**Hand-over after the visit: water rowing machine for the home**

The customer makes fitness equipment and wants an indoor rower whose resistance comes from paddles turning in a clear tank of water. It is for people who train in a living room and put the machine away afterwards. They plan 3,000 a year.

**Users and use**
- Body mass up to 150 kg; EU shoe sizes 37 to 47, changed without tools.
- Half an hour a day for five years, about 1.4 million strokes, mostly at 400 N or less at the handle and up to 500 N in hard intervals.
- Seat travel at least 650 mm, handle travel at least 1.6 m.
- The handle goes home by itself, with a return pull between 8 and 35 N over the whole stroke.
- Seat at least 350 mm above the floor, so that older users can get up again.
- The user sets the resistance by the amount of water.

**Room and handling**
- In use at most 2.2 m long and 600 mm wide.
- At most 42 kg without water.
- One person tips it up, rolls it away and stands it on end with the water still in, under a 2.4 m ceiling. It must not leak.
- Floors can be 8 mm out of level.
- It travels in cartons no longer than 1.3 m and is finished at home with hand tools.

**Display**
- Time, strokes and distance, run from ordinary AA cells, with no mains lead. It must also hold a tablet and let the user set its height.

**The maker**
- Their trade is bent and welded steel tube. Their bender works in one plane, with one radius per tube.

## Design

**What the loads are**

A 150 kg user weighs 1,470 N. I design for 1,670 N, which adds 14%. That doesn't cover someone who drops onto the seat: a load that lands suddenly counts at least double, 2,940 N. The other load is the pull: 500 N at the handle (600 N in the program's load cases, for margin), pushed back by the feet. If feet, strap and tank all hang on the same two tubes, that force closes inside the frame and the floor sees only weight.

The seat load is the harder one, because the machine is a beam between its front and rear feet, 1,821 mm apart at the pads. It is worst with the seat at its front stop.

**Where the tank goes**

I first consider a tank standing on edge, with its shaft across the machine. The strap would then need no twist. But once such a tank is more than half full, the water stands above the shaft and the lip seal is always wet. A tank flat on the floor keeps the seal dry, but needs a carrier of its own, away from the tubes that take the foot push.

So I hang the tank parallel to the footrests, at 50° to the rails, with the shaft coming out of its upper face. The lower edge of the shaft's hole, just under the seal, then lies about 8 mm above the top fill mark. The cradle that holds the shaft bolts to a bridge welded between the two sloping tubes. The tank's flange, 526 mm across, sets the width of the machine.

**Frame and rails**

Each side tube is flat-oval steel, 60 x 30 x 1.8. It runs forward from the rail joint, up the footrest slope, over the top, round the nose and back down to the front foot. All four bends lie in one plane at 105 mm radius, which suits the bender.

For the seat I compare one rail with two. At the front stop the front feet take 1,670 x 919/1,821 = 843 N, and the bending moment under the seat is 843 x 902 = 760 Nm. One such oval (section modulus about 3,420 mm³) would see 222 MPa, against a yield of 235. Two see 111 MPa each, and 140 mm between their centres steadies the seat sideways.

Rails in one piece with the frame would be about 1.9 m long and miss the carton. So each rail is separate, 1,037 mm long, with a welded spigot 56 x 26 x 2.5 that enters the side tube and is crossed by three sleeve bolts. At the first bolt hole the moment is 843 x 755/2 = 318 Nm, which gives about 116 MPa in the spigot with the hole taken out. The rail's own 10 mm plug-weld holes, counted as empty, raise the rail's own 111 MPa under the seat to about 157. Rail and spigot with the end plug measure 1,129 mm.

The seat runs on four grooved TPU rollers over aluminium strips. Two more rollers sit 1 mm under the rails and stop the carriage lifting. The tall carriage plates bring the middle of the seat to about 410 mm. Solid rubber stops on the rails' inner faces end the travel.

**Drive**

The drum sits on the impeller's axis and drives it 1:1 through a one-way roller clutch, 20 x 26 x 16, rated 28.5 Nm. The strap is 1.2 mm thick, and 1.9 m of it on a core of 36 mm radius builds up to 45 mm. At 500 N that is 22.5 Nm. A core of 55 mm radius would build up to 61 mm and ask 30.6 Nm, over the rating.

The clutch's rollers run straight on the shaft and want 58 HRC, so the shaft is 16MnCr5, case-hardened to 60 HRC, ground, and nickel plated except on the journal and the thread. The impeller, PP with 30% glass, is moulded over its knurled end. The closed hub keeps water off the steel. Two bearings 29 mm apart carry the shaft. The strap pulls 26.5 mm beyond the upper one, which therefore takes 500 x 55.5/29 = 957 N.

To bring the handle home I compare elastic cord with a spiral spring. A cord that may stretch to twice its length needs 1.9 m of free length, folded round extra pulleys. A spiral spring fits in a case of 92 mm bore on the same axis. With 0.5 x 30 mm strip, 5.4 m long and wound up by 7 turns, the torque is 190,000 x 0.3125 x 44/5,400 = 484 Nmm, or 11 N at the full coil. With all the strap out it is 14.5 turns, 1.0 Nm and 28 N.

The strap leaves the handle over the top cover, goes round a pulley at the nose, back over a guide roller, through a quarter twist and past a second guide to the drum. The pulley sees twice the pull, 1,000 N. Its two side plates therefore have a welded flange at the pulley and another over the guide roller, so that neither hangs far from a seam.

**Keeping the water in**

Both tank shells are clear polycarbonate, 4 mm thick, moulded from a gate in the middle so that the melt reaches the flange evenly. Their grooves leave 2.4 mm for a 3 mm O-ring, a squeeze of 20%, held by twelve M3 screws. A rubber plug closes the fill hole, and six marks show the level.

**Feet, heels and console**

Each heel support slides on the foot plate. Its tongue drops over two pegs, in five positions 20 mm apart. Hook-and-loop straps hold the feet. At the rear, thumbwheels move two pads by 10 mm. At the front, two 62 mm wheels hang just clear of the floor until the rear is lifted. On end, the machine stands on these wheels and on two rubber pads at the nose.

A reed sensor under the drum counts magnets. The console runs on two AA cells, has a ledge for a tablet, and sits on an arm clamped by a knob.

**Making and assembling it**

Tubes are sawn or bent, then drilled in jigs; the three-sided foot tubes are rolled from strip and seam welded. Plates are laser cut and folded. The frame is MIG welded and powder coated. At 3,000 a year moulds are justified for covers, caps, rollers and drum, with few slides. Bearings, clutch, seal, O-ring, buckles and screws are bought.

The shaft passes through its seal while the lip can still be seen. Cradle, drum and strap follow, then the tank is closed and hung in the frame. The spring goes on as a closed cassette. Pulley, covers, strap and footrests come next, and rails, carriage, rear stand and console last.

**Check against the brief**

- Length and width: met, 1,984 and 526 mm against 2,200 and 600.
- Ceiling: met. The diagonal of the side view is under 2.2 m against 2.4, even with the console arm raised.
- Mass: met, about 38 kg dry against 42.
- Cartons: met, longest piece 1,129 mm against 1,300.
- Seat travel 753 mm, handle travel 1.9 m, seat height about 410 mm: met, against 650 mm, 1.6 m and 350 mm.
- Return pull: 11 to 28 N by calculation, without friction; to be tested.
- 500 N pull: met at the clutch; the moulded bearing housing is to be tested. An athlete's start of 800 to 1,000 N is missed: it is over the clutch's rating, and if the clutch gives way the rower falls backwards. It must be one for at least 1,000 x 0.045 = 45 Nm, on a thicker shaft, with bearings, seal, housing and drum worked out to match.
- 150 kg user: rails and joints are met for a steady 1,670 N only, at 157 and 116 MPa against 235. At 2,940 N the rails' 157 becomes 276 MPa, a miss with the plug-weld holes counted as empty. Fatigue of these welds, which the rolling seat loads at every stroke, isn't worked out. They must move to the rails' sides, near the neutral axis, or the walls must be thicker, and both sums be done again. The carriage and the rear stand are to be tested. With 2 mm walls I estimate 226 MPa at 1,670 N where the stand's leg meets its head, against 235. That is too close under a seated person, and I want at least the rails' margin of 235/157 = 1.5. Walls of 3 mm raise the section modulus from 5,050 to 7,120 mm³ and still leave 160 MPa. Leg and head therefore have 4 mm walls and 8,910 mm³: 226 x 5,050/8,910 = 128 MPa, a margin of 1.8. At 2,940 N that is 225 MPa, too close for an estimate: the joint needs a fuller sum, and a gusset if that confirms it.
- 1.4 million strokes: to be tested. I estimate 69 MPa at the pulley plates' seams at 400 N, just under the weld's fatigue limit of 74. Strokes of 500 N go over it and use up life. But that limit is for 5 million strokes, and life falls with the cube of the stress: at 69 x 1.25 = 86 MPa it is 5 x (74/86)³ = 3.2 million. The 3 mm plates can stay if the test bears out the estimate.
- Shoe sizes: the 80 mm range covers the 67 mm needed, and the tongue is lifted by hand, without tools. A support has to slip 1.1 mm down before it is home under the pegs' lips. Slots that only matched the five positions would stop it after 0.4 mm in the lowest one, so they run 1 mm further down and leave 1.4 mm. The hold there is to be tested.
- Floor: met, 10 mm of adjustment for 8.
- Tightness on end, tipping by one person, and the arm's hold on a tablet: to be tested. Steadiness on end isn't shown; the tipping angle with water in is to be worked out.
- AA cells: met, two of them.
- Time, strokes and distance: to be tested with the controller's software.
- Height of display and tablet: met, the arm swings through 115°.
- Resistance set by the water: met, with six marks.
- Finished at home with hand tools: met, since rails, stand and console are bolted on.

Two more trade-offs remain. The spigot has only 0.4 mm of play in the side tube, so both must come from matched tube lots. And the drum's end of the strap can be reached only by taking off the spring case and arbor.

To the buyer: the model that follows still has the clutch for 28.5 Nm. That holds up its release, and so do the endurance test of the pulley plates and the open sums for rails and stand, because a rower could fall if one of them failed.

design.py (build123d, millimetres) builds the pieces and their assembly, and ends with product, the parts list, where each made piece names the folder of its shop programs. Its other words: bodies: what moves as one, the first standing still; joins: how the copies of a body hold; joints: a tree, each at 0 in the pose drawn; stops: copies that meet at the end of a range; couples: gears, screws, belts and cables; springs: their two ends; cables: drawn only; order: each copy with the way it comes from, and how far; show: about six seconds of the product at work; along: threaded on before the wire is fixed; slings: cloth or cord fast to two bodies; seat: steadied by a rider; in_place: wound, tied or threaded where it sits; limbs: a latch, tab or flap that bends as part of its piece; carries: the load of its use; yearly: how many are made in a year; spec: the ratings, loads, sizes and flows of such a product. Part 1 of 4:

FILE: design.py
"""Water rowing machine: a tilted tank in a frame of oval tube, two rails, a rolling seat and a console."""
from math import asin, atan2, cos, degrees, dist, radians, sin, sqrt, tan

from build123d import *


# Sizes are in the rails' frame (x forward from the rail joint, z from the rails' middle) unless they say otherwise.
OVAL_H, OVAL_W, OVAL_WALL = 60, 30, 1.8  # side tubes and rails
FLAT_W, FLAT_H, FLAT_WALL, STAND_WALL = 80, 40, 2, 4  # belly tube and rear stand
TRACK = 70  # from the middle to each rail
INSIDE = TRACK - OVAL_W / 2
PLATE, SKIN, DRAFT = 3, 2.5, 0.6  # steel plate, moulded wall, least draft

# Main frame
KNEE_X, TOP_Z, SLOPE_ANGLE, BEND_R = 160, 406, 50, 105
TOP_RUN, RETURN_RUN, RETURN_BEND = 192, 208, 85
TANGENT = BEND_R * tan(radians(SLOPE_ANGLE / 2))
SLOPE_RUN = TOP_Z / sin(radians(SLOPE_ANGLE)) - 2 * TANGENT
BROW_X = KNEE_X + TOP_Z / tan(radians(SLOPE_ANGLE)) + TANGENT  # centres of the two upper bends
NOSE_X, BEND_Z = BROW_X + TOP_RUN, TOP_Z - BEND_R
BELLY_U, BELLY_Z = 75, -120  # u runs up the slope from the knee
CROSS_W, CROSS_H, BOX_WALL, SADDLE_U = 50, 40, 2, 60  # cross tubes
JOINT_X, SIDE_JOINT_X, SLEEVE_HOLE = (15, 65), 40, 8.5
WELD_NUT = {6: (11, 5, 8), 8: (14, 6.5, 10.5)}  # DIN 929: across flats, height, hole for the collar

# Foot tubes and caps: x from the section's sharp low corner, y from the cap's mouth
FOOT_BASE, FOOT_LOW, FOOT_STEEP, FOOT_R, APEX_R, FOOT_WALL = 96, 45, 60, 4, 12, 1.5
FRONT_FOOT, REAR_FOOT = (720, -144), (-996, -162)
FRONT_MOUTH, REAR_MOUTH, CAP_L, CAP_POCKET = 165, 47, 85, 82  # both tubes reach over their pads
CAP_PLAY, REAR_SCREW = 0.9, (50, 40)  # play at the mouth, which the draft closes at the tube's end
PAD_L, PAD_W, PAD_DROP, PAD_AT, PAD_WALL, PAD_SOLE = 52, 34, 15, (50, 62), 3.5, 3
AXLE, FORK_W, FORK_GAP, WHEEL_D, WHEEL_W = (136, 45, 19), 29, 22, 62, 20
LEVEL, LEVEL_W, LEVEL_DROP, LEVEL_PIN, LEVEL_TRAVEL = (55, 72), 26, 16, 18, 10
THUMB_D, THUMB_H, THUMB_Z = 32, 10, 18
CHAMBER_Y, RIB_PLAY = 52, 0.2  # the thumbwheel's chamber and its ribs enter the tube

# Rails and rear stand
RAIL_L, SPIGOT_IN, SPIGOT_OUT, SPIGOT = 1037, 150, 80, (56, 26, 2.5)  # spigots of cold-drawn tube
SPIGOT_WELD_X, SPIGOT_WELD_D = (-40, -85, -130), 10  # plug welds above and below, ground flush
STRIP_T, STRIP_ARC, STRIP_X, STRIP_SCREW_X = 1.5, 65, (-1034, -8), (-1021, -21)
STOP_X, STOP_D, STOP_H, STOP_FLOOR = (-934, -83), 24, 15, 9
RIVET_HOLE, RIVET_HEAD, MOUNT_D, MOUNT_FLOOR = 9, (13, 1.5), 9, 4  # M6 rivet nuts; steel sleeves keep the screws from crushing rubber
STAND_X, STAND_BOLT, STAND_PLATE, LEG_LEAN = -988, 20, 8, 22
STAND_HOLE, STAND_BORE = 9, 8.5  # an M8 bolt bears on its sleeve before it meets the rail's outer wall

# Seat: x from its middle
SEAT_X, SEAT_Z, SEAT_L, SEAT_W, SEAT_R = -297, 198, 262, 316, 34
SEAT_CROWN = {-140: (46, 46), -50: (41, 41), 40: (45, 41), 140: (59, 46)}  # x: height in the middle, at the sides
SEAT_BOARD, BOARD_R, SEAT_SCREW_X = (200, 240, 9), 20, 45
AXLE_X, ROLLER_WAIST, ROLLER_R, LOWER_WAIST, LOWER_R, GROOVE_R = 80, 21, 27, 13.5, 18, 17
AXLE_Z, LOWER_Z = OVAL_H / 2 + STRIP_T + ROLLER_WAIST, -OVAL_H / 2 - LOWER_WAIST - 1
CHEEK_HALF, CHEEK_WAIST, CHEEK_LOW, WAIST_Z = 101, 58, 40, 120
ROLLER_W, SHIM, SPACER_D, SPACER_BORE = 32, 4.5, 14, 10.2  # every roller runs on two 6000 bearings, 10 x 26 x 8
HARD_SEAT, SOFT_SEAT, BEARING_W = 25.92, 25.4, 8
HUB = ROLLER_W / 2 + SHIM

# Tank and drive: z along the shaft from the tank's flange, x up the slope
TANK_U, TANK_DROP, TANK_R, TANK_H, TANK_WALL = 365, 232, 251, 93, 4
FLANGE_R, FLANGE_T, FLANGE_BOLT_R, FLANGE_BOLTS = 263, 6, 257, 12
GASKET_R, GASKET_D = 251.5, 3  # O-ring 500 x 3 of EPDM, 50 Shore A
FILL_AT, FILL_D, FILL_SQUEEZE = (10, 115), 30, 0.25
INSERT, INSERT_D, INSERT_L = 5, 6, 8  # heat-set brass inserts
CRADLE_Z, CRADLE_TOP, CRADLE_HALF, CRADLE_BOLT, CRADLE_WINDOW = 103, 201, 98, (86, 38), (-66, 62, 134, 189)
SHAFT_D, COLLAR_D, SHAFT_LOW, COLLAR_Z = 20, 25, 2, 97
SHOULDER_D, SEAL_RAMP = 22.4, 4  # the lip's lead-in to DIN 3760
RING_D, RING_W, HOUSING_D, HOUSING_TOP, HOUSING_EAR = 37, 9, 44, 135, 27  # 61904 bearings, 20 x 37 x 9
RING_SEAT, LEAD_IN, BARREL_D, EAR_W, EAR_T, EAR_RIB = RING_D - 0.08, 1.5, 45, 24, 4.5, 3
SEAL_D, SEAL_Z, NECK_Z, NECK_TOP = 40, 94, 83.5, 101  # shaft seal 25 x 40 x 7
SENSOR, SENSOR_Z, SENSOR_SCREW, MAGNET = (26, 24, 7), 128.5, 8, (10, 4, 3)
DRUM_Z, DRUM_H, DRUM_R, DRUM_FLANGE, COIL_R, DRUM_BOSS_R = 139, 36, 36, 49, 45, 30
DRUM_TOP, STRAP_Z = DRUM_Z + DRUM_H, DRUM_Z + DRUM_H / 2
BUSH_D, BUSH_SEAT, CLUTCH_D, CLUTCH_SEAT, CLUTCH_W = 35, 34.92, 26, 25.98, 16  # roller clutch HF2016 in its N7 seat
PADDLES, PADDLE_R, PADDLE_H, RIM_R = 12, 236, 45, 170
HUB_WALL, HUB_TOP, KNURL = 4, 82, (5, 45)
ARBOR_D, ARBOR_FLANGE, ARBOR_PLAY, CASE_R, CASE_H, CASE_EAR = 24, 70, 1.5, 46, 33.5, (40, 38)
DISC_T, DISC_R, CASE_BEAD = 1, 47, (0.7, 1.5)
SPRING_T, SPRING_W, SPRING_HALVES, SPRING_STEP, HOOK_R, TAB_R = 0.5, 30, 60, 0.54, 2.25, 2  # 5.4 m of strip
SPRING_PRELOAD = 7
BRIDGE_TOP = CRADLE_TOP + PLATE

# Strap path and handle
STRAP_W, STRAP_T, STROKE = 25, 1.2, 1900  # the stroke ends when the drum is bare
PULLEY, PULLEY_R, PULLEY_FLANGE = (722, 400), 36, 41
GUIDE_R, GUIDE_FLANGE, TOP_GUIDE_U, SIDE_GUIDE_U, POST_D = 16, 20, 185, 76, 30
HANDLE_U, HANDLE_N, HANDLE_L, GRIP_D, HANDLE_D, HANDLE_WALL = 444, 54, 478, 38, 28, 1.5
PIN_D, PIN_L, PIN_R, STITCH_L = 6, 32, 28, 40  # the pin stands in the strap's loop inside the drum
REST_W, REST_SCREW, PULL_ANGLE = 84, 30, 10

# Covers and console
DECK_Z, BRACKET_T, DECK_X, DECK_Y, DECK_SLEEVE = 415, 2, (630, 689), 42, 11
STAY_Z, STAY_SPAN = 394, (540, 608)  # a second flange of each deck, under the tray, carries the guide roller
COVER_R, COVER_W, SEAM_X = DECK_Z + BRACKET_T - BEND_Z, 109, 650  # radius of the covers' underside
COVER_N, PANEL_T, PANEL_U = COVER_R - BEND_R, 1.5, (300, 476)
TRAY_Z, TRAY_X, TRAY_W = 400, 608, 78
HOOD_W, NOSE_ARC, NOSE_SKIRT, NOSE_RIB, NOSE_PULL = 68, 124, 22, 3, 35
PIVOT, ARM_L, ARM_ANGLE, ARM_D, ARM_WALL = (722, 473), 172, 40, 19, 1.5
EYE_D, EYE_BORE, EYE_L, BUSH_FLANGE, FRICTION_D = 25.4, 21.4, 34, 3, 28
DISC_SPRING_OD, DISC_SPRING_ID, DISC_SPRING_T, DISC_SPRING_L0, DISC_SPRING_H0 = 16, 8.2, 0.6, 1.05, 0.45  # DIN 2093 B, unloaded
DISC_STACK, DISC_FITTED = 3, 0.8  # each is pressed to this height, and gives 330 N
JAW = EYE_L / 2 + BUSH_FLANGE
KNOB_D, KNOB_H, KNOB_STUD = 42, 30, 55
CONSOLE_W, CONSOLE_H, CONSOLE_R, FRONT_DEPTH, CONSOLE_DEPTH, CONSOLE_TILT = 176, 142, 12, 11, 40, 13
CONSOLE_PIVOT, WINDOW, WINDOW_Y = (-36, -73), (128, 62), 12  # y up the face, z out of it
LEDGE_Y, LEDGE_W, LEDGE_OUT, LEDGE_TAB = -31, 150, 20, 45
SHELL_SCREW, LCD_SCREW, LCD_POST, PLATE_SCREW = (74, 57), (70, 32), 8, (10, 14)
BOARD, BOARD_Y, BOARD_PEG, PEG_HOLE, KEYS, KEY_PITCH = (132, 22, 1.6), -52, 62, 3.2, 6, 20
PLUGS = {"battery": (-50, 0), "sensor": (-28, 0), "display": (24, 0)}  # on the board
KEY_PANEL = (150, 20, 0.5)
BUZZER_X = 44  # on the board
WELL, WELL_Y, DOOR_SCREW, CELL_Y, LEAD_AT = (60, 34, 17), 41, 37, 7.5, (-32, -30)
GROMMET_HOLE, GROMMET_GRIP, CELL_LEAD_HOLE, COUPLER = 6, 1.5, 8, (26, 10, 7)

# Footrests: x up the slope from the strap, z from the foot plate's face
FOOT_U, FOOT_Y, FOOT_N, FOOT_BAR_U, FOOT_BAR = 225, 79, 53, (80, 272), (40, 20, 260)
FOOT_PLATE = [(42, 140, 8), (150, 140, 12), (175, 166, 12), (317, 166, 12)]
TONGUE_W, TONGUE_END, SOLE_Z, SOLE_T, HEEL_W, HEEL_X, HEEL_H, HEEL_WALL = 88, 153, 2.5, 4, 110, -143, 83, 3
PEG_X, PEG_Y, PEG_D, PEG_H, HOLE_PITCH, HOLE_ROWS = 75, 22.5, 10, 4.5, 20, 4
PEG_HOOK, HOLE_LEDGE = 1, 2  # a lip on each peg catches over a ledge in the hole
HEEL_TRAVEL, LUG_AT, LUG_D, LUG_PLAY = [(1 - HOLE_ROWS) * HOLE_PITCH, HOLE_PITCH], [(-52, 29), (-52, -29)], 8, 0.4
HEEL_SLIP = 1  # more slot below the lowest position, so that the support slides home under the pegs' lips
KEEPER_X, KEEPER_W, KEEPER_H, KEEPER_ROOF, KEEPER_SCREW = (-20, 65), 116, 20.5, 3, (78, 52)
TONGUE_ROOT, TONGUE_LIFT, KEEPER_RIBS = KEEPER_X[0] + 3, 3.9, range(-17, 54, 7)
BAND_W, BAND_T, ARCH_R, WIRE, BUCKLE_GAP = 50, 1.5, 69, 5, 16
BAND_SLOT = WIRE + 2 * BAND_T + 1  # passes the buckle endwise, in its sewn loop
BUCKLE_ANGLE, PULL_AT = -122, (32, 80)

# The rails fall slightly toward the tank.
FRONT_TOE = (FRONT_FOOT[0] + PAD_AT[0] + PAD_L / 2, FRONT_FOOT[1] - PAD_DROP)
REAR_TOE = (REAR_FOOT[0] - LEVEL[0] + PAD_L / 2, REAR_FOOT[1] - LEVEL_DROP)
RAKE = atan2(FRONT_TOE[1] - REAR_TOE[1], FRONT_TOE[0] - REAR_TOE[0])
BASE = Pos(0, 0, FRONT_TOE[0] * sin(RAKE) - FRONT_TOE[1] * cos(RAKE)) * Rot(0, degrees(RAKE), 0)
RISE = Pos(KNEE_X, 0, 0) * Rot(0, -SLOPE_ANGLE, 0)
SLOPE = BASE * RISE
TANK = SLOPE * Pos(TANK_U, 0, -TANK_DROP)

ON, CUT, KEEP = (Align.CENTER, Align.CENTER, Align.MIN), Mode.SUBTRACT, Mode.INTERSECT
SIDES = (1, -1)  # left, right
UP, DOWN, LEFT, RIGHT, FORE, AFT = (0, 0, 1), (0, 0, -1), (0, 1, 0), (0, -1, 0), (1, 0, 0), (-1, 0, 0)


def polar(r, angle, x=0, y=0):
    return x + r * cos(radians(angle)), y + r * sin(radians(angle))


def four(x, y):
    return [(a * x, b * y) for a in SIDES for b in SIDES]


def sloped(u, n):
    """x and z of a place given along and square to the slope."""
    p = (RISE * Pos(u, 0, n)).position
    return p.X, p.Z


def outline(*corners):
    """A face through corners (x, y) or (x, y, radius)."""
    with BuildSketch() as face:
        Polygon(*[c[:2] for c in corners], align=None)
        for x, y, r in (c for c in corners if len(c) == 3):
            fillet(face.vertices().sort_by_distance((x, y, 0))[0], r)
    return face.sketch


def both(*corners):
    """Corners at +y, followed by their mirror images."""
    return [*corners, *[(c[0], -c[1], *c[2:]) for c in corners[::-1]]]


def turned(*corners):
    """A body of revolution about z through corners (r, z)."""
    with BuildPart() as body:
        with BuildSketch(Plane.XZ):
            add(outline(*corners))
        revolve(axis=Axis.Z)
    return body.part


def prism(face, plane, start, end, taper=0):
    with BuildPart() as body:
        with BuildSketch(plane.offset(start)):
            add(face)
        extrude(amount=end - start, taper=taper)
    return body.part


def block(length, width, low, high, radius=0, taper=DRAFT, at=(0, 0)):
    """A drafted block that narrows from z = low to z = high."""
    shrink = abs(high - low) * tan(radians(taper))
    with BuildPart() as body:
        for z, less in ((low, 0), (high, shrink)):
            with BuildSketch(Plane.XY.offset(z)), Locations(at):
                if radius:
                    RectangleRounded(length - 2 * less, width - 2 * less, radius - less)
                else:
                    Rectangle(length - 2 * less, width - 2 * less)
        loft(ruled=True)
    return body.part


def post(d, low, high, taper=DRAFT):
    """A drafted pin that narrows from z = low to z = high."""
    return turned((0, low), (d / 2, low), (d / 2 - abs(high - low) * tan(radians(taper)), high), (0, high))


def ring(d, bore, length):
    with BuildPart() as body:
        Cylinder(d / 2, length, align=ON)
        Cylinder(bore / 2, length, align=ON, mode=CUT)
    return body.part


def oval(length, width, wall=0, angle=0):
    with BuildSketch() as face:
        SlotOverall(length, width, rotation=angle)
        if wall:
            SlotOverall(length - 2 * wall, width - 2 * wall, rotation=angle, mode=CUT)
    return face.sketch


def route(start, heading, legs, side=0):
    """A line of legs (straight, angle to the left, radius), or its parallel on the left side."""
    here, edges = polar(side, heading + 90, *start), []
    for run, angle, radius in legs:
        if run:
            edges.append(Edge.make_line(here, here := polar(run, heading, *here)))
        if angle:
            r = (radius if angle > 0 else -radius) - side
            centre = polar(r, heading + 90, *here)
            edges.append(Edge.make_three_point_arc(here, polar(r, heading - 90 + angle / 2, *centre), here := polar(r, heading - 90 + angle, *centre)))
            heading += angle
    return edges


def band(path, thickness):
    """The section of a strip whose middle follows the path."""
    left, right = (route(*path, side * thickness / 2) for side in SIDES)
    return Face(Wire([*left, Edge.make_line(left[-1] @ 1, right[-1] @ 1), *right, Edge.make_line(right[0] @ 0, left[0] @ 0)]))


def taut(*wheels):
    """The path from a point, round wheels (x, y, radius: + turns left), to a point."""
    runs = [(sqrt(dist(a[:2], b[:2]) ** 2 - (b[2] - a[2]) ** 2), degrees(atan2(b[1] - a[1], b[0] - a[0]) - asin((b[2] - a[2]) / dist(a[:2], b[:2])))) for a, b in zip(wheels, wheels[1:])]
    legs = [(run, (after - heading) % (360 if r > 0 else -360), abs(r)) for (run, heading), (_, after), (_, _, r) in zip(runs, runs[1:], wheels[1:])]
    return polar(wheels[0][2], runs[0][1] - 90, *wheels[0][:2]), runs[0][1], [*legs, (runs[-1][0], 0, 0)]


def folded(t, *corners):
    """The middle line of a plate t thick that passes the corners, bent at right angles to an inside radius of t."""
    headings = [degrees(atan2(b[1] - a[1], b[0] - a[0])) for a, b in zip(corners, corners[1:])]
    turns = [(b - a + 180) % 360 - 180 for a, b in zip(headings, headings[1:])] + [0]
    return corners[0], headings[0], [(dist(a, b) - 1.5 * t * ((k > 0) + (turn != 0)), turn, 1.5 * t) for k, (a, b, turn) in enumerate(zip(corners, corners[1:], turns))]


def swept(section, path, plane=Plane.XZ):
    line = plane * Wire(route(*path))
    with BuildPart() as body:
        with BuildSketch(Plane(line @ 0, x_dir=plane.z_dir, z_dir=line % 0)):
            add(section)
        sweep(path=line)
    return body.part


def drilled(body, holes):
    """The body with holes (mouth, direction, diameter, depth)."""
    with BuildPart() as piece:
        add(body)
        for mouth, direction, d, depth in holes:
            with Locations(Plane(mouth, z_dir=direction)):
                Cylinder(d / 2, depth, align=ON, mode=CUT)
    return piece.part


# Main frame

SIDE_LEGS = [(KNEE_X - TANGENT, SLOPE_ANGLE, BEND_R), (SLOPE_RUN, -SLOPE_ANGLE, BEND_R), (TOP_RUN, SLOPE_ANGLE - 180, BEND_R), (RETURN_RUN, RETURN_BEND, BEND_R)]
SIDE_END = route((0, 0), 0, SIDE_LEGS)[-1] @ 1
SIDE_PATH = ((0, 0), 0, [*SIDE_LEGS, ((FRONT_FOOT[0] - FRONT_FOOT[1] - SIDE_END.X + SIDE_END.Y) * sin(radians(FOOT_LOW)), 0, 0)])
JOINT_HOLES = [*[((x, 0, OVAL_H / 2), DOWN, SLEEVE_HOLE, OVAL_H) for x in JOINT_X], ((SIDE_JOINT_X, OVAL_W / 2, 0), (0, -1, 0), SLEEVE_HOLE, OVAL_W)]
NOSE_TIP = NOSE_X + BEND_R + OVAL_H / 2
SIDE_HOLES = [*JOINT_HOLES, ((NOSE_TIP, 0, BEND_Z), (-1, 0, 0), 3.9, 6)]


def make_side_tube():
    return drilled(swept(oval(OVAL_H, OVAL_W, OVAL_WALL, 90), SIDE_PATH), SIDE_HOLES)


BELLY_START = sloped(BELLY_U, -CROSS_H / 2)
BELLY_BEND = 90 - SLOPE_ANGLE
BELLY_FALL = (BELLY_START[1] - BELLY_Z) / sin(radians(BELLY_BEND))
BELLY_TANGENT = BEND_R * tan(radians(BELLY_BEND / 2))
BELLY_END = FRONT_FOOT[0] + (BELLY_Z - FRONT_FOOT[1]) / tan(radians(FOOT_LOW))
BELLY_PATH = (BELLY_START, -BELLY_BEND, [(BELLY_FALL - BELLY_TANGENT, BELLY_BEND, BEND_R), (BELLY_END + FLAT_H / 2 + 1 - polar(BELLY_FALL, -BELLY_BEND, *BELLY_START)[0] - BELLY_TANGENT, 0, 0)])


def make_belly_tube():
    with BuildPart() as tube:
        add(swept(oval(FLAT_W, FLAT_H, FLAT_WALL), BELLY_PATH))
        with Locations(Location((BELLY_END, 0, BELLY_Z), (0, 180 - FOOT_LOW, 0))):
            Box(2 * FLAT_H, 2 * FLAT_W, FLAT_H, align=ON, mode=CUT)  # mitred to the foot tube
    return tube.part


def box_tube(length, width, height, wall=BOX_WALL):
    with BuildPart() as tube:
        with BuildSketch(Plane.XZ):
            RectangleRounded(width, height, 2 * wall)
            RectangleRounded(width - 2 * wall, height - 2 * wall, wall, mode=CUT)
        extrude(amount=length / 2, both=True)
    return tube.part


CROSS_HOLES = [((0, s * 30, CROSS_H / 2), DOWN, RIVET_HOLE, 6) for s in SIDES]  # rivet nuts in the tank's saddle, vents in the other tube


def make_cross_tube():
    return drilled(box_tube(2 * INSIDE, CROSS_W, CROSS_H), CROSS_HOLES)


def make_foot_bar():
    return box_tube(FOOT_BAR[2], *FOOT_BAR[:2])


def make_foot_plate():
    with BuildPart() as plate:
        with BuildSketch():
            add(outline(*both(*FOOT_PLATE)))
            with Locations([(FOOT_U, s * FOOT_Y) for s in SIDES]):
                with GridLocations(0, 2 * ARCH_R, 1, 2):
                    RectangleRounded(BAND_W + 2, BAND_SLOT, 1, mode=CUT)
                with Locations([(KEEPER_SCREW[0], s * KEEPER_SCREW[1]) for s in SIDES]):
                    Circle(2.75, mode=CUT)
                with Locations([(x + (sum(HEEL_TRAVEL) - HEEL_SLIP) / 2, y) for x, y in LUG_AT]):
                    SlotCenterToCenter(HOLE_ROWS * HOLE_PITCH + HEEL_SLIP, LUG_D + 0.8, mode=CUT)  # guide and stop the heel support
        extrude(amount=PLATE)
    return plate.part


def foot_section(grow=0):
    """The three-sided section of the foot tubes, or its parallel."""
    apex = polar(FOOT_BASE * sin(radians(FOOT_STEEP)) / sin(radians(FOOT_LOW + FOOT_STEEP)), FOOT_LOW)
    with BuildSketch() as face:
        add(outline((0, 0, FOOT_R), (FOOT_BASE, 0, FOOT_R), (*apex, APEX_R)))
        if grow:
            offset(amount=grow)
    return face.sketch


def foot_holes(mouth, screw):
    return [((screw[0], s * (mouth + screw[1]), 0), UP, 3.3, 5) for s in SIDES]


FOOT_SEAM_X, FOOT_SEAM = 66, 0.2

def foot_tube(mouth, holes):
    with BuildPart() as tube:
        with BuildSketch(Plane.XZ):
            add(foot_section())
            add(foot_section(-FOOT_WALL), mode=CUT)
            with Locations((FOOT_SEAM_X, 0)):
                Rectangle(FOOT_SEAM, 3 * FOOT_WALL, mode=CUT)  # welded seam
        extrude(amount=mouth + CAP_POCKET, both=True)
    return drilled(tube.part, holes)


def make_front_foot_tube():
    return foot_tube(FRONT_MOUTH, foot_holes(FRONT_MOUTH, PAD_AT))


BRIDGE_FLANGE = TANK_DROP + COVER_N - PANEL_T
TAB_X, TAB_W, TAB_IN = HANDLE_U - TANK_U, 30, 22
CASE_SCREWS = [(s * CASE_EAR[0], s * CASE_EAR[1]) for s in SIDES]


def hook_section(low, high, tip):
    """A channel that fills the room between the side tubes, with both rims turned in."""
    y, low, high = INSIDE - PLATE / 2, low + PLATE / 2, high - PLATE / 2
    return folded(PLATE, (-tip, high), (-y, high), (-y, low), (y, low), (y, high), (tip, high))

BRIDGE_SECTION = hook_section(CRADLE_TOP, BRIDGE_FLANGE, TAB_IN)


def make_bridge():
    with BuildPart() as bridge:
        add(prism(band(BRIDGE_SECTION, PLATE), Plane.YZ, -CRADLE_HALF, CRADLE_HALF))
        for low, high in ((-CRADLE_HALF, TAB_X - TAB_W / 2), (TAB_X + TAB_W / 2, CRADLE_HALF)):
            with Locations(((low + high) / 2, 0, BRIDGE_FLANGE - 3 * PLATE)):
                Box(high - low, 2 * INSIDE, 3 * PLATE, align=ON, mode=CUT)
        with BuildSketch(Plane.XY.offset(CRADLE_TOP)):
            Circle(ARBOR_FLANGE / 2 + 1)
            with Locations(four(*CRADLE_BOLT)):
                Circle(WELD_NUT[8][2] / 2)
            with Locations(CASE_SCREWS):
                Circle(2.75)
        extrude(amount=PLATE, mode=CUT)
    return drilled(bridge.part, [((TAB_X, s * REST_SCREW, BRIDGE_FLANGE), DOWN, WELD_NUT[6][2], PLATE) for s in SIDES])


TOP_GUIDE = sloped(TANK_U + TOP_GUIDE_U, STRAP_Z - GUIDE_R - STRAP_T / 2 - TANK_DROP)
DECK_SPAN = (DECK_X[0] - 14, DECK_X[1] + 12)
DECK_SECTION, STAY_SECTION = (folded(PLATE, (HUB + PLATE / 2, TOP_GUIDE[1] - 20), (HUB + PLATE / 2, top - PLATE / 2), (INSIDE, top - PLATE / 2)) for top in (DECK_Z, STAY_Z))


def make_left_deck():
    (gx, gz), (px, pz), (rear, front), low = TOP_GUIDE, PULLEY, DECK_SPAN, DECK_Z - 3 * PLATE
    (tail, neck), relief = STAY_SPAN, STAY_Z - 4 * PLATE
    side = outline((gx - 15, gz - 15, 10), (gx + 20, gz - 15), (px + 18, pz - 18, 4), (px + 18, pz + 13, 3), (front + 4, pz + 13), (front + 4, low), (front, low),
                   (front, DECK_Z + 1), (rear, DECK_Z + 1), (rear, relief, PLATE), (neck, relief, PLATE), (neck, STAY_Z + 1), (tail, STAY_Z + 1), (tail, relief - PLATE, 5))
    with BuildPart() as deck:
        add(prism(side, Plane.XZ, -HUB, -HUB - PLATE))
        for section, top, (start, end) in ((DECK_SECTION, DECK_Z, DECK_SPAN), (STAY_SECTION, STAY_Z, STAY_SPAN)):
            with Locations(((start + end) / 2, HUB, top)):
                Box(end - start, 4 * PLATE, 4 * PLATE, mode=CUT)
            add(prism(band(section, PLATE), Plane.YZ, start, end))
        add(prism(side, Plane.XZ, 0, -INSIDE), mode=KEEP)
        with BuildSketch(Plane.XZ):
            with Locations(TOP_GUIDE):
                Circle(5.25)
            with Locations((px + 20, pz)):
                SlotCenterToCenter(40, 10.5)  # the strap pulls the pulley's bolt to the slot's end, so 12 Nm on its lock nut are enough
        extrude(amount=-INSIDE, mode=CUT)
    return drilled(deck.part, [((x, DECK_Y, DECK_Z), DOWN, WELD_NUT[8][2], PLATE) for x in DECK_X])


def make_right_deck():
    return make_left_deck().mirror(Plane.XZ)


def make_frame_panel():
    with BuildPart() as panel:
        with BuildSketch():
            with Locations((sum(PANEL_U) / 2, 0)):
                RectangleRounded(PANEL_U[1] - PANEL_U[0], COVER_W, 2)
            with Locations([(HANDLE_U, s * REST_SCREW) for s in SIDES]):
                Circle(3.3, mode=CUT)
        extrude(amount=PANEL_T)
    return panel.part


# Feet

CAP_UNDER = CAP_PLAY + SKIN - (REAR_SCREW[1] - 4) * tan(radians(DRAFT))


def cap_body(grow, start, end):
    """A drafted length of the foot section, from y = start to y = end."""
    with BuildPart() as body:
        for y in (start, end):
            with BuildSketch(Plane.XZ.offset(-y)):
                add(foot_section(grow - y * tan(radians(DRAFT))))
        loft(ruled=True)
    return body.part


def cap_blank():
    with BuildPart() as cap:
        add(cap_body(CAP_PLAY + SKIN, 0, CAP_L))
        fillet(cap.faces().sort_by(Axis.Y)[-1].edges(), 2)
    return cap.part


FRONT_CAP_HOLES = [((*PAD_AT, -CAP_PLAY - SKIN), UP, 4.5, 5), ((AXLE[0], AXLE[1] + FORK_W / 2, AXLE[2]), (0, -1, 0), 8.1, FORK_W)]


def front_cap():
    x, y, z = AXLE
    with BuildPart() as fork:
        add(prism(outline((66, z - 17), (x + 15, z - 15, 14), (x + 15, z + 11, 12), (x - 26, z + 25), (66, z + 27.5)), Plane.XZ, -y - FORK_W, -y + FORK_W))
        add(prism(outline(*both((66, FORK_W / 2 + 0.7), (x + 16, FORK_W / 2 - 0.2))), Plane.XY.shift_origin((0, y, 0)), 0, 60), mode=KEEP)
        add(prism(outline((60, 0), (x + 20, 0), (x + 20, 60), (x - 26, 60), (x - 26, z + 23), (60, z + 22.4)), Plane.XZ, -y - FORK_W, -y + FORK_W)
            & prism(outline(*both((60, FORK_GAP / 2 - 0.7), (x + 20, FORK_GAP / 2 + 0.2))), Plane.XY.shift_origin((0, y, 0)), 0, 60), mode=CUT)
    with BuildPart() as cap:
        add(cap_blank())
        add(fork.part)
        add(block(PAD_L, PAD_W, -1, PAD_SOLE - PAD_DROP, 3, 1, PAD_AT))
        add(block(PAD_L - 2 * PAD_WALL, PAD_W - 2 * PAD_WALL, PAD_SOLE - PAD_DROP, -CAP_PLAY - SKIN, 1.5, 1, PAD_AT), mode=CUT)
        add(cap_body(CAP_PLAY, 0, CAP_POCKET), mode=CUT)
        with Locations(Plane((60, CAP_L, z + 2), z_dir=(0, -1, 0))):
            Cylinder(10, 0.8, align=ON, mode=CUT)
    return cap.part


def make_left_front_cap():
    return drilled(front_cap(), FRONT_CAP_HOLES)


def make_right_front_cap():
    return make_left_front_cap().mirror(Plane.XZ)


def make_front_sole():  # a rubber plug in the cap's pad grips the floor
    length, width, top = PAD_L - 2 * PAD_WALL + 0.5, PAD_W - 2 * PAD_WALL + 0.5, PAD_SOLE + 7
    with BuildPart() as sole:
        add(block(PAD_L - 0.4, PAD_W - 0.4, PAD_SOLE, 0, 3, 1))
        add(block(length, width, PAD_SOLE, top, 1.8, 1))
        add(block(length - 8, width - 8, top, PAD_SOLE, 1.5, 1), mode=CUT)
    return sole.part


def make_transport_wheel():
    r, w = WHEEL_D / 2, WHEEL_W / 2
    return turned((r, 0), *both((r - 0.3, w - 1, 4), (r - 6, w - 1), (r - 6.5, 2), (8.5, 2), (8, w), (4.15, w)))


REAR_CAP_HOLES = [((*REAR_SCREW, -CAP_PLAY - SKIN), UP, 4.5, 5), ((*LEVEL, -CAP_PLAY - SKIN), UP, 9, 42), *[((LEVEL[0] + s * LEVEL_PIN, LEVEL[1], -CAP_PLAY - SKIN), UP, 6.5, 6) for s in SIDES]]
ALONG_CAP = Plane((LEVEL[0], 0, THUMB_Z + THUMB_H / 2), x_dir=(1, 0, 0), z_dir=(0, 1, 0))


def rear_cap():
    with BuildPart() as chamber:  # holds the thumbwheel; three ribs pass its thrust to the tube
        with Locations(ALONG_CAP):
            add(block(THUMB_D + 8, THUMB_H + 7.5, CAP_L - 1, CHAMBER_Y))
            add(block(3.5, 50, CAP_L - 1, CHAMBER_Y, at=(9, -12)))
            add(block(3.5, 50, CAP_L - 1, CHAMBER_Y, at=(-9, -12)))
            add(block(90, 3.5, CAP_L - 1, CHAMBER_Y, at=(0, -6.6)))
        add(prism(foot_section(-FOOT_WALL - RIB_PLAY), Plane.XZ, 1 - CAP_L, -CHAMBER_Y, DRAFT), mode=KEEP)
    with BuildPart() as cap:
        add(cap_blank())
        add(cap_body(CAP_PLAY, 0, CAP_POCKET), mode=CUT)
        add(chamber.part)
        with Locations(ALONG_CAP):
            add(block(THUMB_D + 2, THUMB_H + 1, CAP_L, CHAMBER_Y + SKIN), mode=CUT)
    return cap.part


def make_right_rear_cap():
    return drilled(rear_cap(), REAR_CAP_HOLES)


def make_left_rear_cap():
    return make_right_rear_cap().mirror(Plane.XZ)


def make_thumbwheel():
    with BuildPart() as wheel:
        add(post(THUMB_D - 1.6, 0, THUMB_H))
        with PolarLocations(THUMB_D / 2 - 1, 24):
            add(post(2, 0, THUMB_H))
        add(turned((9.8, 0), (13, 0), (12.8, 7), (10, 7)), mode=CUT)
        with BuildSketch():
            RegularPolygon(6.48, 6, major_radius=False)  # an M8 nut, 13 across flats
        extrude(amount=6.8, mode=CUT)
        Cylinder(4.3, THUMB_H, align=ON, mode=CUT)
    return wheel.part


LEVEL_TOP = CAP_PLAY + SKIN - (LEVEL[1] - LEVEL_W / 2) * tan(radians(DRAFT))
LEVEL_H = LEVEL_DROP - LEVEL_TOP
LEVEL_BOLT, LEVEL_HEAD = (8, 40), Location((0, 0, LEVEL_H - 2), (180, 0, 0))  # the head is moulded in


def make_levelling_pad():  # of 90 Shore A, so that it grips the floor
    with BuildPart() as pad:
        add(block(PAD_L, LEVEL_W, 0, LEVEL_H, 3))
        add(block(PAD_L - 2 * SKIN, LEVEL_W - 2 * SKIN, 0, LEVEL_H - SKIN, 1.5), mode=CUT)
        with BuildSketch(Plane.XY.offset(LEVEL_H - 1)):
            RegularPolygon(8.7, 6, major_radius=False)
        extrude(amount=1 - LEVEL_H, taper=DRAFT)
        add(post(13, 0, LEVEL_H - 10), mode=CUT)
        with GridLocations(2 * LEVEL_PIN, 0, 2, 1):
            add(post(6, LEVEL_H, LEVEL_H + LEVEL_TRAVEL + 4))  # keep it from turning
            add(post(2.5, LEVEL_H - SKIN, LEVEL_H + 8), mode=CUT)
        add(LEVEL_HEAD * hex_bolt(*LEVEL_BOLT), mode=CUT)
    return pad.part


def make_storage_pad():
    with BuildPart() as pad:
        add(post(27, -8, 10, 2))
        fillet(pad.edges().sort_by(Axis.Z)[-1], 2)
        with Locations(Location((0, 0, -OVAL_W / 2), (0, 90, 0))):
            Cylinder(OVAL_W / 2, 40, mode=CUT)
        add(post(14, 10, 4, 2), mode=CUT)
        Cylinder(2.6, 10, mode=CUT)
    return pad.part


# Rails and rear stand

RAIL_HOLES = [*[((x, 0, OVAL_H / 2), DOWN, 3.9, 6) for x in STRIP_SCREW_X], *[((x, -OVAL_W / 2, 0), LEFT, RIVET_HOLE, 6) for x in STOP_X],
              *[((STAND_X + s * STAND_BOLT, -OVAL_W / 2, 0), LEFT, d, depth) for s in SIDES for d, depth in ((STAND_HOLE, OVAL_W), (SPACER_D + 0.25, 4))],
              *[((x, 0, s * OVAL_H / 2), (0, 0, -s), SPIGOT_WELD_D, 5) for x in SPIGOT_WELD_X for s in SIDES]]


def make_left_rail():
    return drilled(prism(oval(OVAL_H, OVAL_W, OVAL_WALL, 90), Plane.YZ, -RAIL_L, 0), RAIL_HOLES)


def make_right_rail():
    return make_left_rail().mirror(Plane.XZ)


def make_rail_sleeve():  # keeps the stand's bolt from crushing the rail, and passes its shear to the inner wall
    return ring(SPACER_D, STAND_BORE, OVAL_W - OVAL_WALL)


SPIGOT_HOLES = [*JOINT_HOLES, ((STRIP_SCREW_X[1], 0, OVAL_H / 2), DOWN, 6, 8), ((STOP_X[1], OVAL_W / 2, 0), RIGHT, 15, OVAL_W)]  # the last two clear the strip's screw and the stop's rivet nut


def make_spigot():
    return drilled(prism(oval(*SPIGOT, 90), Plane.YZ, -SPIGOT_IN, SPIGOT_OUT), SPIGOT_HOLES)


STRIP_R = (OVAL_W + STRIP_T) / 2
STRIP_SECTION = band((polar(STRIP_R, 90 - STRIP_ARC, 0, (OVAL_H - OVAL_W) / 2), 180 - STRIP_ARC, [(0, 2 * STRIP_ARC, STRIP_R)]), STRIP_T)
STRIP_TOP = OVAL_H / 2 + STRIP_T
STRIP_HOLES = [((x, 0, STRIP_TOP), DOWN, 5.5, 4) for x in STRIP_SCREW_X]


def make_running_strip():
    return drilled(prism(STRIP_SECTION, Plane.YZ, *STRIP_X), STRIP_HOLES)


def make_screw_cover():
    with BuildPart() as cover:
        add(block(24, 16, -3, 2.5, 6))
        with Locations(Location((0, 0, -OVAL_W / 2 - STRIP_T), (0, 90, 0))):
            Cylinder(OVAL_W / 2 + STRIP_T, 40, mode=CUT)
        Cylinder(2.6, 10, mode=CUT)
    return cover.part


PLUG_L = 21
PLUG_HOLES = [((OVAL_H / 2, 0, -RAIL_L - STRIP_SCREW_X[0]), AFT, 5, 6)]  # the running strip's screw pins the plug


def rail_plug():
    grip = 2 * OVAL_WALL - 0.08
    with BuildPart() as plug:
        add(prism(oval(OVAL_H, OVAL_W), Plane.XY, 0, 12, DRAFT))
        fillet(plug.faces().sort_by(Axis.Z)[-1].edges(), 6)
        add(prism(oval(OVAL_H - grip, OVAL_W - grip), Plane.XY, 0, -PLUG_L, DRAFT))
        add(prism(oval(OVAL_H - 8, OVAL_W - 8), Plane.XY, -PLUG_L, 9, DRAFT), mode=CUT)
        fillet(plug.faces().filter_by(Plane.XY).sort_by(Axis.Z)[-2].edges(), 3)
    return plug.part


def make_rail_plug():
    return drilled(rail_plug(), PLUG_HOLES)


def make_buffer():  # solid where the carriage strikes it; the screw's head lies beyond the plate
    r, (head, rise) = MOUNT_D / 2, RIVET_HEAD
    return turned((r, rise), (head / 2, rise), (head / 2 + 0.1, 0), (STOP_D / 2, 0), (STOP_D / 2 - 0.2, STOP_H, 2), (6.4, STOP_H), (6.2, STOP_FLOOR), (r, STOP_FLOOR))


def make_stand_head():
    return prism(oval(FLAT_W, FLAT_H, STAND_WALL), Plane.XZ, STAND_PLATE - INSIDE, INSIDE - STAND_PLATE)


STAND_TAPS = [((s * STAND_BOLT, 0, STAND_PLATE), DOWN, 8, STAND_PLATE) for s in SIDES]


def make_stand_plate():
    return drilled(prism(oval(FLAT_W, FLAT_H), Plane.XY, 0, STAND_PLATE), STAND_TAPS)


LEG_MITRE = FOOT_LOW - LEG_LEAN
LEG_L = (STAND_X - FLAT_H / 2 - sum(REAR_FOOT)) * sin(radians(FOOT_LOW)) / cos(radians(LEG_MITRE))


def make_stand_leg():
    with BuildPart() as leg:
        add(prism(oval(FLAT_W, FLAT_H, STAND_WALL, 90), Plane.XY, -LEG_L - FLAT_H, FLAT_H))
        with Locations(Rot(0, -LEG_LEAN, 0), Location((0, 0, -LEG_L), (0, 180 + LEG_MITRE, 0))):
            Box(2 * FLAT_W, 2 * FLAT_W, FLAT_W, align=ON, mode=CUT)
    return leg.part


REAR_FOOT_HOLES = [*foot_holes(REAR_MOUTH, REAR_SCREW),  # the larger ones clear the levelling bolts and the pads' pins
                   *[((LEVEL[0] + x, s * (REAR_MOUTH + LEVEL[1]), 0), UP, d, 5) for s in SIDES for x, d in ((0, 10), (LEVEL_PIN, 8), (-LEVEL_PIN, 8))]]


def make_rear_foot_tube():
    return foot_tube(REAR_MOUTH, REAR_FOOT_HOLES)


# Seat

def make_seat():
    x, y = SEAT_L / 2, SEAT_W / 2
    with BuildPart() as crown:
        for at, (middle, side) in SEAT_CROWN.items():
            with BuildSketch(Plane.YZ.offset(at)):
                with BuildLine():
                    Spline((-y - 5, side), (-y / 2, side - 1), (0, middle), (y / 2, side - 1), (y + 5, side))
                    Polyline((y + 5, side), (y + 5, 80), (-y - 5, 80), (-y - 5, side))
                make_face()
        loft()
    with BuildPart() as seat:
        add(block(SEAT_L, SEAT_W, 0, 70, SEAT_R, 1.5))
        add(crown.part, mode=CUT)
        fillet(seat.faces().sort_by(Axis.Z)[-1].edges(), 10)
        with Locations(Location((-x - 10, 0, 181), (90, 0, 0))):
            Sphere(150, mode=CUT)  # for the tailbone
        with Locations([Location((x + 27, s * 92, 130), (0, 90, 0)) for s in SIDES]):
            Sphere(105, mode=CUT)  # for the thighs
        add(block(SEAT_BOARD[0] + 1, SEAT_BOARD[1] + 1, 0, SEAT_BOARD[2], BOARD_R, 1), mode=CUT)
        with Locations(four(SEAT_SCREW_X, TRACK)):
            add(post(21, SEAT_BOARD[2], SEAT_BOARD[2] + 2.5), mode=CUT)
    return seat.part


def make_seat_board():
    with BuildPart() as board:
        with BuildSketch():
            RectangleRounded(*SEAT_BOARD[:2], BOARD_R)
            with Locations(four(SEAT_SCREW_X, TRACK)):
                Circle(4, mode=CUT)
        extrude(amount=SEAT_BOARD[2])
    return board.part


def carriage_section(top):
    return folded(PLATE, (PLATE / 2, 2 * LOWER_Z), (PLATE / 2, top - PLATE / 2), (PLATE + HUB + 13, top - PLATE / 2))


def carriage_plate(top, tail):
    """An hourglass plate on y = 0 to PLATE, whose flange reaches over the rollers toward +y."""
    half = [(CHEEK_HALF, top + 1), (CHEEK_HALF, 2 * WAIST_Z - 70, 20), (CHEEK_WAIST, WAIST_Z, 25), (CHEEK_HALF, 70, 20), (CHEEK_HALF, CHEEK_LOW, 14), *tail]
    with BuildSketch() as side:
        add(outline(*half, *[(-c[0], *c[1:]) for c in half[::-1]]))
        for s in SIDES:
            add(outline(*[(x, WAIST_Z + s * z, 1.5) for x, z in ((38, 26), (58, 51), (-58, 51), (-38, 26))]), mode=CUT)
            with Locations((0, WAIST_Z + s * 8.5)):
                SlotOverall(78, 7, mode=CUT)
        with Locations((AXLE_X, AXLE_Z), (-AXLE_X, AXLE_Z), (0, LOWER_Z)):
            Circle(5.15, mode=CUT)
    with BuildPart() as plate:
        add(prism(band(carriage_section(top), PLATE), Plane.YZ, -CHEEK_HALF, CHEEK_HALF))
        add(prism(side.sketch, Plane.XZ, 1, -TRACK), mode=KEEP)
    return drilled(plate.part, [((s * SEAT_SCREW_X, PLATE + HUB, top), DOWN, 6.6, PLATE) for s in SIDES])


def make_outer_plate():
    return carriage_plate(SEAT_Z, [])


TAIL = [(55, CHEEK_LOW, 8), (9, LOWER_Z - 15, 12)]


def make_inner_plate():
    return carriage_plate(SEAT_Z - PLATE, TAIL)


CROSS_HALF, SPACER_CORE = TRACK - HUB - PLATE, 8.5
SPACER_TAPS = [((0, 0, s * CROSS_HALF), (0, 0, -s), 10, 17) for s in SIDES]


def make_cross_spacer():
    return drilled(Pos(0, 0, -CROSS_HALF) * ring(SPACER_D, SPACER_CORE, 2 * CROSS_HALF), SPACER_TAPS)


def roller(seat, *rim):
    """A wheel with a bearing seat in each face; rim runs from the hub's face to the middle of the tread."""
    w = ROLLER_W / 2
    half = [(10.8, 0), (11, w - BEARING_W), (seat / 2, w - BEARING_W), (seat / 2, w), *rim]
    return turned(*half, *[(c[0], -c[1], *c[2:]) for c in half[-2:0:-1]])


def grooved(body, waist):
    with BuildPart() as wheel:
        add(body)
        with BuildSketch(Plane.XZ), Locations((waist + GROOVE_R, 0)):
            Circle(GROOVE_R)
        revolve(axis=Axis.Z, mode=CUT)
    return wheel.part


def make_seat_roller():
    w = ROLLER_W / 2
    return grooved(roller(SOFT_SEAT, (16, w), (16.3, 3), (17.8, 3), (19.5, 9), (23.5, w), (ROLLER_R, w, 1), (ROLLER_R, 0)), ROLLER_WAIST)


def make_lower_roller():
    return grooved(roller(SOFT_SEAT, (LOWER_R - 0.2, ROLLER_W / 2, 1), (LOWER_R, 0)), LOWER_WAIST)


def make_guide_roller():
    w = ROLLER_W / 2
    return roller(HARD_SEAT, (GUIDE_FLANGE, w), (GUIDE_FLANGE, w - 2), (GUIDE_R, w - 2.5), (GUIDE_R, 0))


def make_pulley():
    w = ROLLER_W / 2
    with BuildPart() as pulley:
        add(roller(HARD_SEAT, (15.3, w), (15.5, 1.5), (PULLEY_R - 3, 1.5), (PULLEY_R - 2.7, w), (PULLEY_FLANGE, w), (PULLEY_FLANGE, w - 2), (PULLEY_R, w - 2.5), (PULLEY_R, 0)))
        with PolarLocations((PULLEY_R + 13) / 2, 8):
            for s in SIDES:
                add(block(PULLEY_R - 16, 2, 0, s * (w - 2)))
    return pulley.part


def make_roller_spacer():
    return ring(SPACER_D, SPACER_BORE, ROLLER_W - 2 * BEARING_W)

def make_side_spacer():
    return ring(SPACER_D, SPACER_BORE, SHIM)


POST_L = STRAP_Z - HUB - CRADLE_Z - PLATE


def make_guide_post():  # its wide foot spreads the strap's pull over the cradle
    return ring(POST_D, SPACER_BORE, POST_L)

# Tank and drive

def tank_body(less=0):
    """Half of the tank, or the room inside it."""
    with BuildPart() as body:
        with BuildSketch(Plane.XZ):
            add(outline((-20, -20), (TANK_R + 1, -20), (TANK_R - 3, 62, 48), (190, 78, 25), (168, TANK_H, 20), (-20, TANK_H)))
            if less:
                offset(amount=-less, kind=Kind.INTERSECTION)
            Rectangle(2 * TANK_R, 2 * TANK_H, align=Align.MIN, mode=KEEP)
        revolve(axis=Axis.Z)
    return body.part


def tank_shell():
    with BuildPart() as shell:
        add(tank_body())
        add(post(2 * FLANGE_R, 0, FLANGE_T))
        add(tank_body(TANK_WALL), mode=CUT)
        add(ring(2 * GASKET_R + 4, 2 * GASKET_R - 4, 0.4 * GASKET_D), mode=CUT)  # squeezes the gasket by a fifth
        with PolarLocations(FLANGE_BOLT_R, FLANGE_BOLTS):
            Cylinder(1.7, FLANGE_T, align=ON, mode=CUT)
    return shell.part


SHAFT_HOLE, SEAL_FLOOR = COLLAR_D + 2, SEAL_Z - 7.5


def weep_slot():
    """Lets what passes the seal run out down the slope, under the bearing."""
    return block(8, 5, NECK_TOP, SEAL_Z, at=(-HOUSING_D / 2 - 2, 0))


def make_upper_shell():
    seat = SEAL_D / 2
    with BuildPart() as shell:
        add(tank_shell())
        add(post(SEAL_D + 8, TANK_H - 1, NECK_Z, 1))
        add(post(HOUSING_D + 5, TANK_H - 1, NECK_TOP))
        add(post(HOUSING_D + 0.1, NECK_TOP, SEAL_Z), mode=CUT)  # centres the seal on the bearing housing
        add(turned((0, 0), (SHAFT_HOLE / 2, 0), (SHAFT_HOLE / 2, SEAL_FLOOR), (seat, SEAL_FLOOR), (seat, SEAL_Z - 1.2), (seat + 0.4, SEAL_Z), (0, SEAL_Z)), mode=CUT)
        add(weep_slot(), mode=CUT)
        with Locations(four(*CRADLE_BOLT)):  # the holes end above the wet wall, and the key passes through the cradle's bolt holes
            add(post(13, TANK_H - 1, CRADLE_Z, 1))
            add(post(INSERT_D, CRADLE_Z, CRADLE_Z - INSERT_L - 1, 0), mode=CUT)
        with Locations(FILL_AT):
            add(post(FILL_D + 7, TANK_H - 1, NECK_Z, 1))
            add(post(FILL_D, TANK_H, NECK_Z), mode=CUT)
        with Locations([(x, sqrt(150**2 - x**2) - 8, TANK_H) for x in range(-130, -20, 20)]):
            Box(1.5, 16, 1, mode=CUT)  # six fill marks
    return shell.part


def make_lower_shell():
    floor = TANK_H - TANK_WALL
    with BuildPart() as shell:
        add(tank_shell())
        add(turned((98.5, floor + 1), (101.5, floor + 1), (101, floor - 24), (99, floor - 24)))  # ribbed ring that brakes the water
        with PolarLocations(130, PADDLES):
            add(block(60, 3, floor + 1, floor - 22, taper=1))
    return shell.part


def make_fill_plug():  # only two thin ribs touch the neck, the lower one under its end
    r, rib, neck = FILL_D / 2 - 0.7, FILL_D / 2 + FILL_SQUEEZE, NECK_Z - TANK_H
    ribs = [corner for z in (neck - 0.3, neck / 2) for corner in ((r, z - 1.4), (rib, z - 0.2), (rib, z + 0.2), (r, z + 1.4))]
    with BuildPart() as plug:
        add(turned((0, 0), (r - 2.4, 0), (r - 2.2, -14), (r - 0.6, -14), *ribs, (r, 0), (r + 5, 0), (r + 4.9, 3), (0, 3)))
        add(prism(outline((-2, 3), (2, 3), (2, 15), (3.5, 17, 1), (3.5, 21, 2), (-3.5, 21, 2), (-3.5, 17, 1), (-2, 15)), Plane.YZ, -r, r))  # a tab with a thick edge to pull on
    return plug.part


SENSOR_HOLES = [((s * SENSOR_SCREW, INSIDE, SENSOR_Z), RIGHT, 3.2, PLATE) for s in SIDES]
CRADLE_SECTION = hook_section(CRADLE_Z, CRADLE_TOP, 29)
SIDE_GUIDE = (SIDE_GUIDE_U, -GUIDE_R - STRAP_T / 2)


def make_tank_cradle():
    left, right, low, high = CRADLE_WINDOW
    with BuildPart() as cradle:
        add(prism(band(CRADLE_SECTION, PLATE), Plane.YZ, -CRADLE_HALF, CRADLE_HALF))
        add(prism(outline((left, low, 10), (right - 16, low, 20), (right, high - 8, 4), (left, high - 8, 4)), Plane.XZ, -TRACK, TRACK), mode=CUT)
        with Locations((0, 0, CRADLE_TOP - 3 * PLATE)):
            Box(2 * CRADLE_BOLT[0] - 28, 2 * INSIDE, 3 * PLATE, align=ON, mode=CUT)  # the drum goes in here
        with BuildSketch(Plane.XY.offset(CRADLE_Z)):
            Circle(HOUSING_D / 2 + 0.25)
            with Locations(four(*CRADLE_BOLT)):
                Circle(2.9)
            with Locations(four(HOUSING_EAR, HOUSING_EAR)):
                Circle(3.3)
            with Locations(SIDE_GUIDE):
                Circle(5.15)
        extrude(amount=PLATE, mode=CUT)
    return drilled(cradle.part, [*SENSOR_HOLES, *[((x, y, CRADLE_TOP), DOWN, 9, PLATE) for x, y in four(*CRADLE_BOLT)]])


def make_bearing_housing():
    seat, face, reach = RING_SEAT / 2, CRADLE_Z + PLATE, sqrt(2) * HOUSING_EAR
    with BuildPart() as arm:  # two ears, with a gusset on either side of each
        add(block(2 * reach + EAR_W, EAR_W, face, face + EAR_T, 4))
        with BuildPart() as gussets:
            with GridLocations(0, EAR_W - EAR_RIB - 0.6, 1, 2):
                add(block(2 * reach + EAR_W, EAR_RIB, face + 1, HOUSING_TOP))
            add(prism(outline(*[(s * x, z) for s in SIDES for x, z in ((reach + 7, face), (reach + 7, face + EAR_T + 1), (BARREL_D / 2 - 3, HOUSING_TOP - 5))[::s]]), Plane.XZ, -EAR_W, EAR_W), mode=KEEP)
    with BuildPart() as housing:
        with PolarLocations(0, 2, 45, 180):
            add(arm.part)
        add(post(BARREL_D, face, HOUSING_TOP))
        add(post(HOUSING_D, face, COLLAR_Z))
        add(turned((0, COLLAR_Z), (seat + 0.4, COLLAR_Z), (seat, COLLAR_Z + LEAD_IN), (seat, COLLAR_Z + RING_W), (seat - 1.2, COLLAR_Z + RING_W), (seat - 0.8, HOUSING_TOP - RING_W),
                   (seat, HOUSING_TOP - RING_W), (seat, HOUSING_TOP - LEAD_IN), (seat + 0.4, HOUSING_TOP), (0, HOUSING_TOP)), mode=CUT)
        with Locations([(x, y, face) for x, y in four(HOUSING_EAR, HOUSING_EAR)]):
            Cylinder(3.3, EAR_T, align=ON, mode=CUT)
    return housing.part


END_PLAY, SHAFT_THREAD = 0.4, 18
SHAFT_TOP = DRUM_TOP + END_PLAY


def make_shaft():  # a diamond knurl at its lower end drives and holds the impeller, and is drawn smooth
    r, big = SHAFT_D / 2, COLLAR_D / 2
    with BuildPart() as shaft:
        add(turned((0, SHAFT_LOW), (big - 1, SHAFT_LOW), (big, SHAFT_LOW + 1), (big, COLLAR_Z - SEAL_RAMP), (SHOULDER_D / 2, COLLAR_Z), (r, COLLAR_Z), (r, SHAFT_TOP - 1), (r - 1, SHAFT_TOP), (0, SHAFT_TOP)))
        with Locations(Location((0, 0, SHAFT_TOP), (180, 0, 0))):
            add(turned((0, 0), (4, 0), (4, SHAFT_THREAD), (3.4, SHAFT_THREAD), (3.4, SHAFT_THREAD + 4), (0, SHAFT_THREAD + 5.2)), mode=CUT)  # M8
    return shaft.part


HUB_LOW = SHAFT_LOW - HUB_WALL


def make_impeller():  # moulded over the shaft: its closed hub keeps the water off the steel up to the seal, which lies above the top fill mark
    with BuildPart() as paddle:
        for s in SIDES:
            add(block(PADDLE_R - RIM_R + 14, 3.2, 0, s * PADDLE_H, at=((PADDLE_R + RIM_R - 14) / 2, 0)))
        add(prism(outline(*both((0, PADDLE_H), (PADDLE_R + 1, PADDLE_H, 25))), Plane.XZ, -5, 5), mode=KEEP)
    with BuildPart() as impeller:
        add(turned((RIM_R - 1.5, 0), (RIM_R - 1.2, 24), (RIM_R + 1.2, 24), (RIM_R + 1.5, 0), (RIM_R + 1.2, -24), (RIM_R - 1.2, -24)))
        with PolarLocations(0, PADDLES):
            add(paddle.part)
        with PolarLocations(0, 3, 180 / PADDLES):  # three spokes of tee section
            add(prism(outline(*both((0, 28), (RIM_R - 0.5, 16))), Plane.XY, HUB_LOW, HUB_LOW + 3))
            add(block(RIM_R, 3, 0, 22, at=(RIM_R / 2, 0)))
        add(post(COLLAR_D + 2 * HUB_WALL, HUB_LOW, HUB_TOP))
        add(make_shaft(), mode=CUT)
    return impeller.part


SHAFT_SPACER_L, SLEEVE_L, SLEEVE_BORE = HOUSING_TOP - COLLAR_Z - 2 * RING_W, DRUM_Z - HOUSING_TOP, SHAFT_D + 0.5


def make_shaft_spacer():
    return ring(COLLAR_D, SLEEVE_BORE, SHAFT_SPACER_L)
